An integrator of robot cells needs a small cylindrical electro-permanent magnetic gripper. It picks flat steel blanks from a tray and sets them down one at a time. It must hold the blank with no current, so that a power cut or an emergency stop never drops it, and let go when the robot switches on a 24 V output. That output can only be switched on and off; it cannot reverse or shape a pulse. Grippers sit side by side, and the robot's wrist has little payload to spare.

The integrator buys on a yearly call-off and pull-tests samples from each delivery, so units must be alike and interchangeable. A worn unit is swapped, not repaired.

The maker is a medium-sized electromechanical firm with metal cutting, grinding, sheet-metal work, plastics moulding, coil winding and assembly. It buys castings, forgings, coatings, magnets and electronics from regular suppliers.

| Need | Target or limit |
|---|---|
| Payload, face down on flat bare steel | 3.3 kg |
| Breakaway pull at 20 °C, ground mild steel 10 mm thick | at least 98 N (10 kg) |
| Pull left during release | at most 6 N |
| Supply | 24 V DC ±5%, 11 W nominal |
| Release | 1.5 s in every 20 s |
| Body | at most 40 mm across, 28 mm from mounting to working face |
| Lead exit, one side only | within 40 mm of the axis; may trail back beside the adapter |
| Mass with leads | at most 180 g |
| Robot adapter (given) | flat, 32 mm across, one central M6 screw entering 6 mm |
| Free leads | at least 150 mm |
| Surroundings | indoors, 10 to 35 °C, oil mist, IP54 |
| Volume | 5,000 a year |
| Works cost | at most €25 |

## Design

The load is simple. A 3.3 kg blank weighs 32 N, and 98 N of pull gives three times that. Letting go is harder: the same unit must fall below 6 N on 11 W, with a coil that may be cold or warm and a supply that wanders by 5%.

**Letting go on eleven watts**

One way is a slug of AlNiCo that a pulse magnetises and another pulse reverses. A slug 10 mm long needs some 150 kA/m, or 1,500 ampere-turns. At a fixed power the copper section grows with the square of the ampere-turns, so 11 W would take about 270 mm² of copper. No body of 40 x 28 mm has room for that, and the robot's output cannot reverse anyway.

So I use a permanent magnet that always holds and a coil that opposes it. Fighting the magnet head-on fails too: a neodymium disc 2 mm thick with 1.30 T remanence stands for 1.30 / µ0 x 0.002 = 2,070 ampere-turns. The coil must only steer the flux. I give the centre pole a wide foot close above the pot's floor. With no current, the flux prefers the work. With current, it crosses the gap at the foot and stays inside.

The foot is 25 mm across and 2 mm thick, 1 mm above the floor. I estimate that the face's flux cancels at 345 ampere-turns and that less than 5 N remains from 275 to 425. This is the first thing to test.

The coil has 22 layers of 36 turns, 792 in all, of 0.16 mm copper. The mean turn is 76 mm, so the wire is 60 m long and has 52 ohms. At 24 V that is 0.46 A, 11 W and 366 ampere-turns. At 10 °C and 5% over voltage it gives about 400. The average heat is 11 x 1.5 / 20 = 0.83 W; the side and face, 3,700 mm² at 10 W/m²K, shed it at 22 K over the room. A pulse adds about 4 K. At 61 °C and 5% under voltage, 300 ampere-turns remain. By estimate both ends lie inside the window, but by under a tenth, so only the test can show it.

**Sizing the face**

The magnet is a plain bought disc, 16 x 2 mm, from the upper half of grade N42SH, with at least 1.30 T remanence. The model still has N38SH, which must change before release. Working near 1.05 T over 201 mm², it gives about 210 µWb. I expect the bypass to take a tenth of that and leave 190 µWb for the work. The 18 mm pole has 243 mm² inside its chamfer, so it carries 0.78 T and pulls 0.78² x 243e-6 / (2µ0) = 59 N. The rim has 169 mm² between its chamfers. It supplies the other 39 N if about seven tenths of the pole's flux returns through it. My estimate for the whole is about 120 N.

Even the narrow rim stays below 1.2 T, so pure iron would gain little. Free-cutting steel 11SMnPb30 has about 0.1% carbon, is soft enough magnetically, and turns fast, which the €25 needs.

The body is 35 mm across and 25 mm long. Filling the whole 40 x 28 mm would scale its 154 g to about 225 g, over the limit.

**The pot and its back**

The pot is one piece with a 2.25 mm wall and an 11.5 mm base. A cold-forged cup would save chips, but it needs tooling and would still be machined for thread, notch and lead passage. At 5,000 a year I turn it from bar in two chuckings, then mill it.

The mounting thread sets the base. An M6 screw entering 6 mm wants 6.5 mm of full thread; the tap's lead takes the tapped depth to 8.5 mm and the drill to 10 mm. Above that I leave 1 mm of floor to keep the screw off the magnet, then a 0.5 mm seat that centres the disc.

The same depth hides the wiring. Splices beside the coil would take winding length, so they stand in an oblong passage through the base, 12.2 mm off the axis. The passage opens into a rear notch 8.5 mm wide and 4.2 mm deep, and the adapter still lies flat.

**Two ground faces in one plane**

An air gap of a few hundredths costs real pull, so pole and rim must be level. Magnet, seats and pole scatter by 0.1 mm either way. Holding that chain to 0.01 mm would be dear, and grinding the finished unit puts a filled, wired assembly back on a machine. I grind pole and rim singly and let the glue take up the scatter: 0.15 mm of epoxy paste on the magnet, anywhere from 0.05 to 0.25 mm. A flat magnetic plate on the face presses the pole level while the paste cures.

The bond is not heavily loaded. Even the full 98 N on the disc's 191 mm² inside its chamfers is 0.5 MPa, against 10 MPa or more for epoxy on clean metal.

Pole and pot are nickel plated against oil and damp, but their working faces are bare ground steel and must be kept oiled. The resin lies 0.1 mm lower, so that only steel touches the blank.

**Coil and wires**

A self-bonded coil without a former would save a mould, but its ends would have no anchor and its windings no sure distance from steel. The volume pays for a small mould, so I use a bobbin in PBT-GF30. Four tabs on each flange centre it in the pot with 0.1 mm play a side, and the rest of the flange leaves 0.65 mm for resin to flow past.

A post on its rear flange carries two square brass pins. It passes through a slot in the pole's foot and 1 mm into the passage, so it clocks all three pieces. The coil ends lie in open slots; neither is threaded through a hole. The even number of layers brings both ends to the rear.

Each coil end and its 22 AWG lead are soldered to a pin and covered with shrink tube, 2.9 mm across. The joints stand 0.5 mm apart and 0.8 mm from the steel. Resin grips the leads and shoulders the splices, so a tug does not reach the pins. The leads turn outward on a 5 mm radius and leave through a white shrink sleeve bedded in silicone. Yellow is plus; reversed polarity would strengthen the hold.

**Putting it together**

I press in the pins, wind and tape the coil, then solder the leads and sleeve the joints while all is in the open. The magnet goes into the pot unmagnetised, so nothing is snatched. The pole follows on its paste, then the coil, leads first, and the levelling plate. Once the glue has cured, I fit the sleeve and the silicone, which dams the passage. Black epoxy is poured face up under vacuum. A 3.5 T pulse then magnetises the unit with its leads open, and last the leads' ends are stripped and tinned.

To swap a unit, the fitter undoes one screw and two wires.

**Check**

- Payload 3.3 kg: to be tested with the pull; 98 N would give a factor of three.
- Pull 98 N at 20 °C: to be tested. I expect about 120 N, or about 111 N with the thickest glue line. A pole that also stands 0.01 mm proud would bring it to about 107 N, and a magnet near 57 °C, which loses some 8% more, to about 98 N. Lifting magnets need a factor of three, and that is why the disc needs 1.30 T. The cheaper N38SH now in the model, with 1.24 T, would pull (1.30 / 1.24)² = 1.10 times less: 97 N in this worst case, just short, and a factor of about 2.7 on a hot day. Hot, the pull has nothing to spare, so pull and release are both to be tested cold and warm. If the pull falls short, disc and bypass must be resized.
- Residual pull 6 N: to be tested; under 5 N expected. The margin is thin at 10 °C and 5% over voltage, where a coil 3% low in resistance gives 400 / 0.97 = 412 ampere-turns against 425. With a 1.24 T disc the window would lie some 15 ampere-turns lower and end at 410, and such a coil would leave it. At the warm end, 300 stand against 275, or 291 with a coil 3% high. Should either end fail, the wire size or the foot's gap must change.
- Supply: met at 24 V, with 24² / 52 = 11 W; the ±5% hangs on the residual pull.
- Release duty: heating to be tested in a row, where neighbours hinder cooling; about 61 °C at the coil expected for one alone.
- Body: met, 35 mm across and 25 mm long, against 40 and 28.
- Lead exit: met; the sleeve ends about 34 mm from the axis, of 40 allowed, and the leads must be bent back there to stay inside. It trails behind the mounting face, so an adapter wider than the body would foul it.
- Mass: met by estimate, 154 g with leads; the limit is 180 g.
- Adapter: met, with 6.5 mm of full thread for the screw's 6 mm.
- Free leads: met, about 190 mm for the 150 asked.
- IP54: to be tested, after the silicone and leads have soaked in the cell's oil.
- Works cost €25: not costed; to be worked out at 5,000 a year, with vacuum potting and a magnetiser. Bar-turned free-cutting steel, a plain disc magnet, a small bobbin mould and no electronics serve it.
- Alike units: not shown. Glue line and level alone spread the pull from about 107 to 130 N, so the first batch must be measured.

Sensitivity to the surface stays open. With 0.2 mm of paint or rust I expect only about 34 N, and 31 N hot, less than the blank weighs. Sideways there is only friction, some 20 N at a coefficient of 0.2, so a full payload must hang below the face. Thin blanks, and any gripped off their centre, also break away sooner. So a sheet packed with each delivery demands a fence with an interlocked gate round the blank's whole path before the first cell runs. It also demands that each kind of blank be pull-tested as it comes, on a warm gripper, and that one which breaks away below three times its weight be shared among several grippers, which costs wrist payload. I have yet to ask the integrator how thick and clean the blanks are, and whether the cell can be fenced so.

design.py (build123d, millimetres) builds the pieces and their assembly, and ends with product, the parts list, where each made piece names the folder of its shop programs. Its other words: bodies: what moves as one, the first standing still; joins: how the copies of a body hold; joints: a tree, each at 0 in the pose drawn; cables: drawn only; order: each copy with the way it comes from, and how far; show: about six seconds of the product at work; stands: false if it is held, hung or bolted down; mounted: what a wall, door or bench holds; part_of: the larger machine; in_place: wound, tied or threaded where it sits; carries: the load of its use; yearly: how many are made in a year; spec: the ratings, loads, sizes and flows of such a product; drives: what moves each axis; tools: tool points with their payload.

FILE: design.py
"""Cylindrical electro-permanent magnetic gripper: pulls with 10 kg and lifts 3.3 kg without current, lets go on 24 V."""

import functools
import math

from build123d import *


# The unit's own frame: z runs from the mounting face to the working face, and the leads leave along +x.

STEEL = "free-cutting steel 11SMnPb30"  # 0.1% carbon: magnetically soft
BOBBIN_PLASTIC = "PBT-GF30"

# Pot
POT_D = 35
POT_L = 25
BORE_D = 30.5
BASE_T = 11.5
FRONT_CHAMFER = 0.4
REAR_CHAMFER = 0.3
FACE_LEAD_IN = 0.2  # bore and pole, where they meet the resin
SEAT_D = 16.2  # in the floor and in the pole: centres the magnet, with a glue line of 0.1
SEAT_DEPTH = 0.5
MOUNT_D = 6  # ISO 261 M6 x 1; the adapter's screw enters 6 deep, with thread locker
MOUNT_PITCH = 1
MOUNT_THREAD = 6.5  # of full form
MOUNT_TAPPED = MOUNT_THREAD + 2 * MOUNT_PITCH  # with the lead of a bottoming tap, DIN 2197 form E
MOUNT_DEPTH = MOUNT_TAPPED + 1.5 * MOUNT_PITCH
MOUNT_CHAMFER = 0.3
NOTCH_W = 8.5
NOTCH_DEPTH = 4.2
NOTCH_ANGLE = 38
PASSAGE_R = 12.2  # from the axis to the lead passage
PASSAGE_W = 4.5
SPLICE_PITCH = 3.4  # between the two terminals in the passage

# Magnet, NdFeB N38SH, with its north face toward the pole: 0.75 T in the pole and about 110 N on ground steel, 105 N at 45 C
MAGNET_D = 16
MAGNET_T = 2
SEAT_GLUE = 0.05  # epoxy under the magnet
POLE_GLUE = 0.15  # epoxy paste on the magnet, 0.05 to 0.25: it takes up the stack's scatter, so that pole and rim lie flush
MAGNET_EDGE = 0.2

# Centre pole. The gap round its foot is the bypass into which the coil turns the magnet's flux.
POLE_D = 18
FOOT_D = 25  # the face's flux is cancelled at 330 ampere-turns, and under 5 N remain from 260 to 410
FOOT_T = 2
FOOT_SEAT_DEPTH = 0.7
FOOT_CHAMFER = 0.3
FOOT_FILLET = 0.4
FOOT_SLOT_W = SPLICE_PITCH + PASSAGE_W
FOOT_SLOT_R = 2.2
FOOT_SLOT_X = 9.9

# Bobbin
BOBBIN_L = 9.5
BOBBIN_BORE = 18.2  # at the front
BOBBIN_LEAD_IN = 0.4
BARREL_D = 20
FLANGE_D = 29.2  # leaves the resin a way past
REAR_FLANGE_T = 1.2  # at the rim
FRONT_FLANGE_T = 0.8  # at the rim
FLANGE_TAPER = 0.15  # thicker at the barrel, for draft
BARREL_FILLET = 0.3
DRAFT = 0.5
TABS = 4  # clear of the parting line and the gate
TAB_R = 3
TAB_PLAY = 0.1  # a side, to the pot's bore
POST_L = 4
POST_W = 4
POST_LEAD_IN = 0.3
PIN_HOLE_D = 1
PIN_HOLE_DEPTH = 3
WIRE_SLOT_X = 13.5  # floor of the two slots that lead the coil's ends through the flange and down the post, open outward
GROOVE_W = 1.2  # of the slots and of the start's groove to the barrel
GROOVE_DEPTH = 0.4

# Terminal pins: square wire, whose corners cut into the post. Each anchors a coil end and a lead.
PIN_W = 0.8
PIN_CORNER_R = 0.05
PIN_POINT = 0.2
PIN_L = 6

# Coil: 792 turns of class F enamelled wire, 60.2 m, 52 ohms; 0.46 A, 11 W and 370 ampere-turns at 24 V, 310 at 70 C.
# Seen from the working face it runs clockwise from its start, so that plus on the start opposes the magnet.
WINDING_D = 28.4
LAYERS = 22  # an even number, so that both ends lie at the rear flange
TURNS_A_LAYER = 36
COPPER_D = 0.16
COIL_WIRE_D = 0.19  # over the enamel
WRAP_T = 0.15
SPLICE_D = 2  # pin, coil end, strands and solder
SPLICE_L = PIN_L - PIN_HOLE_DEPTH
SPLICE_SLEEVE_WALL = 0.45  # as shrunk
SPLICE_SLEEVE_L = 4
RESIN_DROP = 0.1  # below the steel, so that only pole and rim touch the work

# Leads, 22 AWG
LEAD_D = 1.6
LEAD_BEND_R = 5
LEAD_Z = NOTCH_DEPTH / 2
TIP_L = 5.3
TIP_D = 1
BARE_L = 1.2  # the tin stops short of the insulation
BARE_D = 0.8
STRANDS = 6  # round a seventh
STRAND_RELIEF = 0.04  # the tin fills the rest of the grooves
STRAND_LAY = -7  # left-handed

# Sleeve, as shrunk. It stands square in the notch, then leans to the rear and a little upward.
SLEEVE_ROOT = (15, 0, LEAD_Z)
SLEEVE_KNEE = (PASSAGE_R + LEAD_BEND_R, 0, LEAD_Z)
SLEEVE_MOUTH = (33, 2.1, -4.8)
SLEEVE_LEAN = 32
SLEEVE_SWING = 11
# From root to mouth: (width, thickness, front corner radius, rear corner radius, wall, distance between the leads)
SLEEVE_ROWS = [(8.2, 4, 0.6, 3, 0.3, SPLICE_PITCH), (8, 4, 0.6, 3, 0.3, SPLICE_PITCH), (7.3, 3.8, 0.8, 2.5, 0.3, 2.9), (6, 3.4, 1, 1.9, 0.35, 2.2),
               (4.9, 3, 1.1, 1.4, 0.45, 1.7), (4.5, 2.8, 1.1, 1.2, 0.5, 1.6), (4.5, 2.7, 1.1, 1.1, 0.55, 1.6), (4.4, 2.7, 1.1, 1.1, 0.55, 1.6),
               (4.3, 2.7, 1.1, 1.1, 0.55, 1.6)]

# Exit seal
SEAL_D = 32  # it fills the notch to this diameter
SEAL_DROP = 0.3  # below the mounting face
SEAL_BED = 1  # on the notch's floor, under the sleeve
SEAL_ROW = 2  # it fills the sleeve's flare up to this row
BEAD_R = 4  # the silicone that stands on the pot beside the sleeve
BEAD_H = 0.6

# The stack, from the mounting face. It scatters by 0.1 either way, which the glue line under the pole takes up.
SEAT_Z = BASE_T - SEAT_DEPTH
MAGNET_Z = SEAT_Z + SEAT_GLUE
POLE_Z = MAGNET_Z + MAGNET_T + POLE_GLUE - FOOT_SEAT_DEPTH
POLE_L = POT_L - POLE_Z
BOBBIN_Z = POLE_Z + FOOT_T
POST_Z = BOBBIN_Z - POST_L
SPLICE_Z = POST_Z - SPLICE_L
START, FINISH = SIDES = (1, -1)  # yellow, blue
PIN_PLACES = [(PASSAGE_R, side * SPLICE_PITCH / 2) for side in SIDES]

UNIT = Location((POT_L, 0, POT_D / 2)) * Rot(90 - NOTCH_ANGLE, 0, 0) * Rot(0, -90, 0)

YELLOW_LOOPS = [(31.9, -26.8, 44.1), (33.1, -29.3, 49.8), (32.8, -28.7, 56), (31, -25.7, 61.6), (27.4, -20.4, 64.7), (23.1, -14.6, 63.1), (20.2, -10.4, 56.8),
                (19.6, -8.8, 49), (21.8, -9.5, 40.9), (26.6, -13, 35.4), (32.5, -18.3, 33.8), (36.8, -24.1, 36.7), (38.3, -27.5, 43.1), (37.5, -27.4, 49.3),
                (35.2, -24.8, 55.3), (31.4, -20.2, 59.9), (27.5, -14.9, 61.5), (24.2, -10.4, 58.3), (22.9, -8.2, 51.2), (23.7, -9.2, 43.8), (26.6, -12.9, 38.4),
                (30.8, -18.5, 36.7), (33.6, -24.2, 38.5), (31.8, -30.5, 43.3), (30.8, -32.4, 49.3), (31.6, -33.4, 55.1), (33.1, -34.5, 60.5)]
BLUE_LOOPS = [(32.9, -27.8, 43.2), (35.6, -28.6, 48.6), (35.9, -27.7, 54.7), (33.7, -24.8, 60), (29.2, -19.7, 62.8), (25, -14.9, 60.4), (22.9, -11.6, 53.9),
              (24, -10.5, 45.8), (28.1, -12.5, 39.4), (33.3, -16.9, 36), (37.6, -22.4, 37.2), (39.7, -26.1, 42.5), (39.3, -27, 49.1), (37.5, -26.4, 56.3),
              (35.1, -23.9, 62.1), (31.4, -18.9, 64.4), (27.6, -12.8, 62.5), (24.6, -8, 57.3), (23.3, -6.4, 49.3), (24.1, -7.8, 42), (27.4, -12, 37),
              (31.8, -17.9, 35.5), (34.8, -24.2, 37.2), (35.5, -28.9, 41.9), (34.5, -31.2, 48), (33.9, -33.2, 53.7), (34.4, -35.8, 58.7)]

ON_BASE = (Align.CENTER, Align.CENTER, Align.MIN)


def notch_outline():
    """The notch in the rear face: round at the passage, open at the edge."""
    with BuildSketch() as outline:
        with Locations((PASSAGE_R + POT_D / 4, 0)):
            SlotCenterToCenter(POT_D / 2, NOTCH_W)
    return outline.sketch


def post_outline(width):
    """An oblong round both splices: the bobbin's lead post, and the passage that it stands in."""
    with BuildSketch() as outline:
        with Locations((PASSAGE_R, 0)):
            SlotCenterToCenter(SPLICE_PITCH, width, rotation=90)
    return outline.sketch


def window(d):
    """Where the winding space begins and ends along the bobbin, at diameter d."""
    taper = FLANGE_TAPER * (FLANGE_D - d) / (FLANGE_D - BARREL_D)
    return REAR_FLANGE_T + taper, BOBBIN_L - FRONT_FLANGE_T - taper


def window_section(inner_d, outer_d):
    """The winding space between two diameters, as a half section."""
    with BuildSketch(Plane.XZ) as section:
        (a, b), (c, d) = window(inner_d), window(outer_d)
        Polygon((inner_d / 2, a), (outer_d / 2, c), (outer_d / 2, d), (inner_d / 2, b), align=None)
        if inner_d == BARREL_D:
            fillet(section.vertices().group_by(Axis.X)[0], BARREL_FILLET)
    return section.sketch


@functools.cache
def sleeve_planes():
    """The plane of each row, square to the sleeve's middle line."""
    heading = Plane(Rot(0, 0, SLEEVE_SWING) * Rot(0, SLEEVE_LEAN, 0)).x_dir
    spine = Spline(SLEEVE_KNEE, SLEEVE_MOUTH, tangents=[(1, 0, 0), heading])
    steps = len(SLEEVE_ROWS) - 2
    stations = [(SLEEVE_ROOT, spine % 0), *[(spine @ (k / steps), spine % (k / steps)) for k in range(steps + 1)]]
    return [Plane(point, x_dir=Vector(0, 0, 1).cross(way), z_dir=way) for point, way in stations]


@functools.cache
def sleeve_body(hollow=False):
    """The sleeve's outside, or the room in it."""
    sections = []
    for plane, (width, thick, front, rear, wall, _) in zip(sleeve_planes(), SLEEVE_ROWS):
        inset = wall if hollow else 0
        with BuildSketch(plane) as section:
            Rectangle(width - 2 * inset, thick - 2 * inset)
            fillet(section.vertices().group_by(Axis.Y)[0], rear - inset)
            fillet(section.vertices().group_by(Axis.Y)[-1], front - inset)
        sections.append(section.sketch.face())
    with BuildPart() as body:
        loft(sections)
    return body.part


def lead_way(side):
    """Points and directions of a lead, from its splice round the bend to the sleeve's mouth."""
    y, half = side * SPLICE_PITCH / 2, math.sqrt(0.5)
    bend = [((PASSAGE_R, y, SPLICE_Z), (0, 0, -1)),
            ((PASSAGE_R, y, LEAD_Z + LEAD_BEND_R), (0, 0, -1)),
            ((PASSAGE_R + LEAD_BEND_R * (1 - half), y, LEAD_Z + LEAD_BEND_R * (1 - half)), (half, 0, -half))]
    planes = sleeve_planes()[1:]
    points = [plane.from_local_coords((side * row[-1] / 2, 0, 0)) for plane, row in zip(planes, SLEEVE_ROWS[1:])]
    path = Edge.make_spline(points, tangents=[planes[0].z_dir, planes[-1].z_dir])
    return bend + [(point, path.tangent_at(point)) for point in points]


@functools.cache
def lead_room(side):
    """The room that a lead takes in the resin and the seal."""
    points, directions = zip(*lead_way(side))
    with BuildPart() as room:
        with BuildLine() as way:
            Line(points[0], points[1])
            ThreePointArc(points[1:4])
            Spline(points[3:], tangents=(directions[3], directions[-1]))
        with BuildSketch(Plane(points[0], z_dir=directions[0])):
            Circle(LEAD_D / 2)
        sweep(path=way.wire())
    return room.part


def coil_end_way(side):
    """Points and directions of a coil end: from its layer into its slot, down the post, and across the post's end to its pin."""
    y, bend = side * SPLICE_PITCH / 2, GROOVE_DEPTH + COIL_WIRE_D
    slot_x, flange_z, end_z = WIRE_SLOT_X + GROOVE_DEPTH, BOBBIN_Z + REAR_FLANGE_T - COIL_WIRE_D, POST_Z + COIL_WIRE_D
    layer_d = BARREL_D + 2 * COIL_WIRE_D if side == START else WINDING_D - COIL_WIRE_D
    layer = (math.sqrt((layer_d / 2) ** 2 - y ** 2), y, BOBBIN_Z + window(layer_d)[0])
    if side == START:
        way = [(layer, (1, 0, -GROOVE_DEPTH)), ((PASSAGE_R, y, flange_z), (1, 0, 0)), ((slot_x - bend, y, flange_z), (1, 0, 0))]
    else:
        way = [(layer, (0, 0, -1))]
    return way + [((slot_x, y, flange_z - bend), (0, 0, -1)), ((slot_x, y, end_z + bend), (0, 0, -1)),
                  ((slot_x - bend, y, end_z), (-1, 0, 0)), ((PASSAGE_R + PIN_W / 2, y, end_z), (-1, 0, 0))]


@functools.cache
def make_pot():
    r, bore = POT_D / 2, BORE_D / 2
    with BuildPart() as pot:
        with BuildSketch(Plane.XZ):
            Polygon((0, 0), (r - REAR_CHAMFER, 0), (r, REAR_CHAMFER), (r, POT_L - FRONT_CHAMFER), (r - FRONT_CHAMFER, POT_L),
                    (bore + FACE_LEAD_IN, POT_L), (bore, POT_L - FACE_LEAD_IN), (bore, BASE_T), (0, BASE_T), align=None)
        revolve(axis=Axis.Z)
        with Locations((0, 0, SEAT_Z)):
            Cylinder(SEAT_D / 2, SEAT_DEPTH, align=ON_BASE, mode=Mode.SUBTRACT)
        with Locations(Plane.XY.reverse()):
            CounterSinkHole(MOUNT_D / 2, MOUNT_D / 2 + MOUNT_CHAMFER, MOUNT_TAPPED, 90)
            Hole((MOUNT_D - MOUNT_PITCH) / 2, MOUNT_DEPTH)
        extrude(notch_outline(), NOTCH_DEPTH, mode=Mode.SUBTRACT)
        extrude(post_outline(PASSAGE_W), BASE_T, mode=Mode.SUBTRACT)
    return pot.part


def make_magnet():
    with BuildPart() as magnet:
        Cylinder(MAGNET_D / 2, MAGNET_T, align=ON_BASE)
        chamfer(magnet.edges().filter_by(GeomType.CIRCLE), MAGNET_EDGE)
    return magnet.part


@functools.cache
def make_centre_pole():
    with BuildPart() as pole:
        Cylinder(FOOT_D / 2, FOOT_T, align=ON_BASE)
        chamfer(pole.edges().filter_by(GeomType.CIRCLE), FOOT_CHAMFER)
        Cylinder(POLE_D / 2, POLE_L, align=ON_BASE)
        chamfer(pole.edges().sort_by(Axis.Z)[-1], FACE_LEAD_IN)
        fillet(pole.edges().filter_by(GeomType.CIRCLE).filter_by_position(Axis.Z, FOOT_T, FOOT_T).sort_by(SortBy.RADIUS)[0], FOOT_FILLET)
        Cylinder(SEAT_D / 2, FOOT_SEAT_DEPTH, align=ON_BASE, mode=Mode.SUBTRACT)
        with BuildSketch():
            with Locations((FOOT_SLOT_X, 0)):
                RectangleRounded(FOOT_D, FOOT_SLOT_W, FOOT_SLOT_R, align=(Align.MIN, Align.CENTER))
        extrude(amount=FOOT_T, mode=Mode.SUBTRACT)
    return pole.part


def bobbin_bore():
    """Half section of the bobbin's bore: drafted, with a lead-in that clears the pole's fillet."""
    front = BOBBIN_BORE / 2
    rear = front + BOBBIN_L * math.tan(math.radians(DRAFT))
    with BuildSketch(Plane.XZ) as section:
        Polygon((0, 0), (rear + BOBBIN_LEAD_IN, 0), (rear, BOBBIN_LEAD_IN), (front, BOBBIN_L), (0, BOBBIN_L), align=None)
    return section.sketch


def tab_outline():
    """A flange with the tabs that centre the bobbin in the pot."""
    with BuildSketch() as outline:
        Circle(FLANGE_D / 2)
        with PolarLocations(BORE_D / 2 - TAB_PLAY - TAB_R, TABS, start_angle=180 / TABS):
            Circle(TAB_R)
    return outline.sketch


@functools.cache
def make_bobbin():
    with BuildPart() as bobbin:
        Cylinder(FLANGE_D / 2, BOBBIN_L, align=ON_BASE)
        revolve(window_section(BARREL_D, FLANGE_D), Axis.Z, mode=Mode.SUBTRACT)
        extrude(tab_outline(), REAR_FLANGE_T)
        extrude(tab_outline().moved(Pos(Z=BOBBIN_L)), -FRONT_FLANGE_T)
        revolve(bobbin_bore(), Axis.Z, mode=Mode.SUBTRACT)
        # Lead post, with a blind hole for each terminal pin
        extrude(post_outline(POST_W), -POST_L, taper=DRAFT)
        chamfer(bobbin.faces().sort_by(Axis.Z)[0].edges(), POST_LEAD_IN)
        with Locations(Plane.XY.offset(-POST_L).reverse()):
            with Locations(PIN_PLACES):
                Hole(PIN_HOLE_D / 2, PIN_HOLE_DEPTH)
        # Open slots: the winder lays each coil end in from outside, through the flange and down the post
        with BuildSketch() as slots:
            with Locations([(WIRE_SLOT_X, y) for _, y in PIN_PLACES]):
                Rectangle(POST_W, GROOVE_W, align=(Align.MIN, Align.CENTER))
        extrude(slots.sketch, BOBBIN_L / 2, mode=Mode.SUBTRACT)
        extrude(slots.sketch, -POST_L, taper=-DRAFT, mode=Mode.SUBTRACT)
        # Grooves across the post's end, which take the coil's ends under the splice sleeves
        with BuildSketch(Plane.XY.offset(-POST_L)):
            with Locations(PIN_PLACES):
                Rectangle(POST_W, PIN_W, align=(Align.MIN, Align.CENTER))
        extrude(amount=GROOVE_DEPTH, mode=Mode.SUBTRACT)
        # Groove that takes the start to the barrel, clear of the layers
        with BuildSketch(Plane.XY.offset(REAR_FLANGE_T - GROOVE_DEPTH)):
            with Locations((0, START * SPLICE_PITCH / 2)):
                Rectangle(BORE_D / 2, GROOVE_W, align=(Align.MIN, Align.CENTER))
            Circle(BARREL_D / 2, mode=Mode.SUBTRACT)
        extrude(amount=BOBBIN_L / 2, mode=Mode.SUBTRACT)
    return bobbin.part


@functools.cache
def make_terminal_pin():
    with BuildPart() as pin:
        with BuildSketch():
            RectangleRounded(PIN_W, PIN_W, PIN_CORNER_R)
        extrude(amount=PIN_L)
        with BuildSketch(Plane.XZ):
            Polygon((0, 0), (PIN_W, 0), (PIN_W, PIN_L - PIN_W + PIN_POINT), (PIN_POINT, PIN_L), (0, PIN_L), align=None)
        revolve(axis=Axis.Z, mode=Mode.INTERSECT)
    return pin.part


def make_winding():
    with BuildPart() as winding:
        revolve(window_section(BARREL_D, WINDING_D), Axis.Z)
    return winding.part


def make_coil_wrap():
    with BuildPart() as wrap:
        revolve(window_section(WINDING_D, WINDING_D + 2 * WRAP_T), Axis.Z)
    return wrap.part


def splice_section(wall=0):
    """Half section of a splice from the post's end down; with a wall, of all that its sleeve takes, down over the lead."""
    joint, wire, neck = SPLICE_D / 2 + wall, LEAD_D / 2 + wall, (SPLICE_D - LEAD_D) / 2
    tail = [(wire, -SPLICE_SLEEVE_L), (0, -SPLICE_SLEEVE_L)] if wall else [(0, -SPLICE_L)]
    with BuildSketch(Plane.XZ) as section:
        Polygon((0, 0), (joint, 0), (joint, 2 * neck - SPLICE_L), (wire, -SPLICE_L), *tail, align=None)
    return section.sketch


def make_splice():
    with BuildPart() as splice:
        revolve(splice_section(), Axis.Z)
        with BuildSketch():
            RectangleRounded(PIN_W, PIN_W, PIN_CORNER_R)
        extrude(amount=-SPLICE_L, mode=Mode.SUBTRACT)
    return splice.part


def make_splice_sleeve():
    with BuildPart() as sleeve:
        revolve(splice_section(SPLICE_SLEEVE_WALL), Axis.Z)
        revolve(splice_section(), Axis.Z, mode=Mode.SUBTRACT)
        Hole(LEAD_D / 2)
    return sleeve.part


def make_potting():
    """The resin fills the pot and the passage. It grips the leads and shoulders their splices, so that a pull reaches neither the pins nor the coil's ends."""
    top, bore = POT_L - RESIN_DROP, BORE_D / 2
    leads = [lead_room(side) for side in SIDES]
    with BuildPart() as potting:
        with BuildSketch(Plane.XZ):
            Polygon((0, BASE_T), (bore, BASE_T), (bore, POT_L - FACE_LEAD_IN), (bore + FACE_LEAD_IN - RESIN_DROP, top), (0, top), align=None)
        revolve(axis=Axis.Z)
        extrude(post_outline(PASSAGE_W).moved(Pos(Z=NOTCH_DEPTH)), BASE_T - NOTCH_DEPTH)
        with Locations((0, 0, MAGNET_Z)):
            Cylinder(MAGNET_D / 2, MAGNET_T, align=ON_BASE, mode=Mode.SUBTRACT)
        with Locations((0, 0, POLE_Z)):
            Cylinder(SEAT_D / 2, FOOT_SEAT_DEPTH, align=ON_BASE, mode=Mode.SUBTRACT)
            add(make_centre_pole(), mode=Mode.SUBTRACT)
        revolve(window_section(BARREL_D, WINDING_D + 2 * WRAP_T).moved(Pos(Z=BOBBIN_Z)), Axis.Z, mode=Mode.SUBTRACT)
        with Locations((0, 0, BOBBIN_Z)):
            add(make_bobbin(), mode=Mode.SUBTRACT)
        with Locations([(x, y, POST_Z) for x, y in PIN_PLACES]):
            Cylinder(PIN_HOLE_D / 2, PIN_HOLE_DEPTH, align=ON_BASE, mode=Mode.SUBTRACT)
            add(Solid.revolve(splice_section(SPLICE_SLEEVE_WALL).face(), 360, Axis.Z), mode=Mode.SUBTRACT)
        for room in leads:
            add(room, mode=Mode.SUBTRACT)
    return potting.part


def make_sleeve():
    with BuildPart() as sleeve:
        add(sleeve_body())
        add(sleeve_body(hollow=True), mode=Mode.SUBTRACT)
    return sleeve.part


def make_exit_seal():
    leads = [lead_room(side) for side in SIDES]
    flare = split(sleeve_body(hollow=True), sleeve_planes()[SEAL_ROW], Keep.BOTTOM)
    with BuildPart() as seal:
        with Locations((POT_D / 2 + BEAD_H - BEAD_R, 0, NOTCH_DEPTH)):
            Sphere(BEAD_R)
        Cylinder(POT_D / 2, POT_L, mode=Mode.SUBTRACT)
        for d, depth in ((SEAL_D, NOTCH_DEPTH - SEAL_DROP), (POT_D, SEAL_BED)):
            with BuildSketch(Plane.XY.offset(NOTCH_DEPTH)):
                add(notch_outline())
                Circle(d / 2, mode=Mode.INTERSECT)
            extrude(amount=-depth)
        add(sleeve_body(), mode=Mode.SUBTRACT)
        add(flare)
        for room in leads:
            add(room, mode=Mode.SUBTRACT)
    return seal.part


def strands(d, start, end):
    """A length of twisted conductor."""
    with BuildSketch(Plane.XY.offset(start)) as section:
        with BuildLine():
            Spline([Vector(d / 2 - STRAND_RELIEF * (k % 2), 0).rotate(Axis.Z, 180 * k / STRANDS + 360 * start / STRAND_LAY) for k in range(2 * STRANDS)], periodic=True)
        make_face()
    return Solid.extrude_linear_with_rotation(section.sketch.face(), (0, 0, start), (0, 0, end - start), 360 * (end - start) / STRAND_LAY)


def make_tinned_tip():
    with BuildPart() as tip:
        add(strands(BARE_D, 0, BARE_L))
        add(strands(TIP_D, BARE_L, TIP_L))
    return tip.part


def placed(way):
    """A cable's points, from the unit's frame into the product's."""
    frame = Plane(UNIT)
    return [["gripper", frame.from_local_coords(point), (frame.from_local_coords(direction) - frame.origin).normalized()] for point, direction in way]


def lead(side, loops):
    """A whole lead: inside the unit, then round its loops."""
    inside = placed(lead_way(side))
    points = [inside[-1][1], *map(Vector, loops), Vector(loops[-1])]
    return inside + [["gripper", point, (after - before).normalized()] for before, point, after in zip(points, points[1:], points[2:])]


def lead_end(loops):
    return Plane(loops[-1], z_dir=Vector(loops[-1]) - Vector(loops[-2])).location


if __name__ == "__main__":
    terminals = [UNIT * Pos(x, y, POST_Z) for x, y in PIN_PLACES]
    pin, splice, splice_sleeve, tip = make_terminal_pin(), make_splice(), make_splice_sleeve(), make_tinned_tip()
    assembly = Compound(children=[
        UNIT * make_pot(),  # Pot-1
        UNIT * Pos(Z=MAGNET_Z) * make_magnet(),  # Magnet-1
        UNIT * Pos(Z=POLE_Z) * make_centre_pole(),  # Centre pole-1
        UNIT * Pos(Z=BOBBIN_Z) * make_bobbin(),  # Bobbin-1
        UNIT * Pos(Z=BOBBIN_Z) * make_winding(),  # Winding-1
        UNIT * Pos(Z=BOBBIN_Z) * make_coil_wrap(),  # Coil wrap-1
        *[place * Pos(Z=-SPLICE_L) * pin for place in terminals],  # Terminal pin
        *[place * splice for place in terminals],  # Splice
        *[place * splice_sleeve for place in terminals],  # Splice sleeve
        UNIT * make_potting(),  # Potting-1
        UNIT * make_sleeve(),  # Sleeve-1
        UNIT * make_exit_seal(),  # Exit seal-1
        *[lead_end(loops) * tip for loops in (YELLOW_LOOPS, BLUE_LOOPS)],  # Tinned tip
    ])

FRONT = [-1, 0, 0]
REAR = [1, 0, 0]
OUTWARD = Plane(UNIT).x_dir

product = {
    "name": "Electro-permanent magnetic gripper 35 x 25, 24 V",
    "yearly": 5000,
    "pieces": {
        "Pot": {"folder": "pot", "material": STEEL, "finish": "polished nickel"},  # the rim is bare ground steel
        "Centre pole": {"folder": "centre_pole", "material": STEEL, "finish": "ground steel"},  # nickel plated except for its face
        "Bobbin": {"folder": "bobbin", "material": BOBBIN_PLASTIC, "finish": "white plastic"},
        "Magnet": {"bought": f"MAGNET {MAGNET_D}x{MAGNET_T}", "finish": "nickel", "grams": 3},  # ordered unmagnetised, in grade N38SH, good to 150 C
        # The maker buys the wire and winds the coil itself, on a coil winder
        "Winding": {"bought": f"enamelled copper wire {COPPER_D} mm class F, wound on the bobbin: {LAYERS} layers of {TURNS_A_LAYER} turns, 24 V 11 W",
                    "material": "copper", "finish": "copper", "grams": 11.5},
        "Coil wrap": {"bought": "polyester insulating tape 7.5 mm, three layers", "material": "PET", "finish": "yellow plastic", "grams": 0.15},
        "Terminal pin": {"bought": f"square bobbin pin {PIN_W} x {PIN_L}, tinned brass", "material": "brass", "finish": "tin", "grams": 0.03},
        "Splice": {"bought": "solder Sn99Cu1, as a wire splice", "material": "tin", "finish": "tin", "grams": 0.05},
        "Splice sleeve": {"bought": f"thin-wall heat-shrink tube 2.4/1.2 x {SPLICE_SLEEVE_L}", "material": "polyolefin", "finish": "black plastic", "grams": 0.01},
        "Potting": {"bought": "black epoxy potting resin, alumina filled", "material": "epoxy resin", "finish": "#222224 plastic", "grams": 3.5},
        "Sleeve": {"bought": "heat-shrink tube 3:1, 6.4/2 x 20", "material": "polyolefin", "finish": "white plastic", "grams": 0.15},
        "Exit seal": {"bought": "neutral-cure silicone sealant", "material": "silicone", "finish": "#dcdcd4 plastic", "grams": 0.3},
        "Tinned tip": {"bought": "hook-up wire 22 AWG, stripped and tinned end", "material": "copper", "finish": "tin", "grams": 0.03},
    },
    "bodies": {"gripper": []},
    "joins": [
        ["Magnet-1", "Pot-1", "glue"],
        ["Centre pole-1", "Magnet-1", "glue"],
        *[[f"Terminal pin-{n}", "Bobbin-1", "press"] for n in (1, 2)],
        *[[f"Splice-{n}", f"Terminal pin-{n}", "solder"] for n in (1, 2)],
        ["Winding-1", "Bobbin-1", "linked"],
        ["Coil wrap-1", "Winding-1", "glue"],
        *[["Potting-1", copy, "glue"] for copy in ("Pot-1", "Centre pole-1", "Bobbin-1", "Coil wrap-1")],
        *[[f"Splice sleeve-{n}", f"Splice-{n}", "crimp"] for n in (1, 2)],
        ["Exit seal-1", "Pot-1", "glue"],
        ["Sleeve-1", "Exit seal-1", "crimp"],
    ],
    "joints": [],  # nothing moves: the work is held and released by flux alone
    "drives": [],
    # The rated pull is 10 kg, 98 N, near which the work breaks away. The working load is a third of it, with the face down on flat steel.
    "tools": [{"on": "Centre pole-1", "at": [0, 0, POT_D / 2], "payload_kg": 3.3}],
    # One rail: 24 V DC, 0.46 A, from a switched output of the robot's controller, with its 1 A fuse, suppressor diode and timer there.
    # Yellow lead (+), Splice-1, Terminal pin-1, start of the winding; finish of the winding, Terminal pin-2, Splice-2, blue lead (0 V).
    # A stop or a power cut leaves the work held.
    "cables": [
        {"d": LEAD_D, "finish": "#d8c832 plastic", "through": lead(START, YELLOW_LOOPS)},
        {"d": LEAD_D, "finish": "#3c3c96 plastic", "through": lead(FINISH, BLUE_LOOPS)},
        *[{"d": COIL_WIRE_D, "finish": "copper", "through": placed(coil_end_way(side))} for side in SIDES],
    ],
    "order": [
        {"group": "coil", "steps": [
            {"put": ["Bobbin-1"]},
            {"put": ["Terminal pin-1", "Terminal pin-2"], "from": REAR, "travel": 10},
            {"put": ["Winding-1"], "in_place": "wound"},  # tied off on one pin, in by its slot, wound, out by the other slot, and tied off on the other pin
            {"put": ["Coil wrap-1"], "in_place": "wound"},
            {"put": ["Splice-1", "Splice-2"], "from": REAR, "travel": 10},  # the leads are soldered to the pins, in the open
            {"put": ["Splice sleeve-1", "Splice sleeve-2"], "from": REAR, "travel": 10},
        ]},
        {"put": ["Pot-1"]},  # face up
        {"put": ["Magnet-1"], "from": FRONT, "travel": 25},  # not yet magnetised, so that nothing is snatched
        {"put": ["Centre pole-1"], "from": FRONT, "travel": 25},  # gripped by its shank, slot over the passage; it stands a little proud on the paste
        # Leads first; the post clocks the pole and the coil. A flat magnetic plate, laid on the face, then presses the ground pole down
        # level with the ground rim, and holds both in its plane within 0.01 until the glue has cured.
        {"put": ["@coil"], "from": FRONT, "travel": 25},
        {"put": ["Sleeve-1"], "from": OUTWARD, "travel": 10},
        {"put": ["Exit seal-1"], "in_place": "poured"},  # a paste, pressed in from a nozzle; it dams the resin
        {"put": ["Potting-1"], "in_place": "poured"},  # face up, under vacuum; the cured unit is magnetised by a pulse of 3.5 T, with its leads open, and oiled
        {"put": ["Tinned tip-1", "Tinned tip-2"], "from": [0, 0, 1], "travel": 10},  # the leads' ends are stripped, twisted and tinned
    ],
    "show": [],
    "carries": [{"on": ["Centre pole-1"], "newtons": 98, "way": FRONT}],  # the whole rated pull, on the bonded pole alone
    "stands": False,
    "mounted": ["Pot-1"],
    "part_of": "pick-and-place robot",
    "spec": {"grams": 154,
             "volts": 24, "watts": 11, "ip": 54, "mates": [["Pot-1", "M6"]]},
}
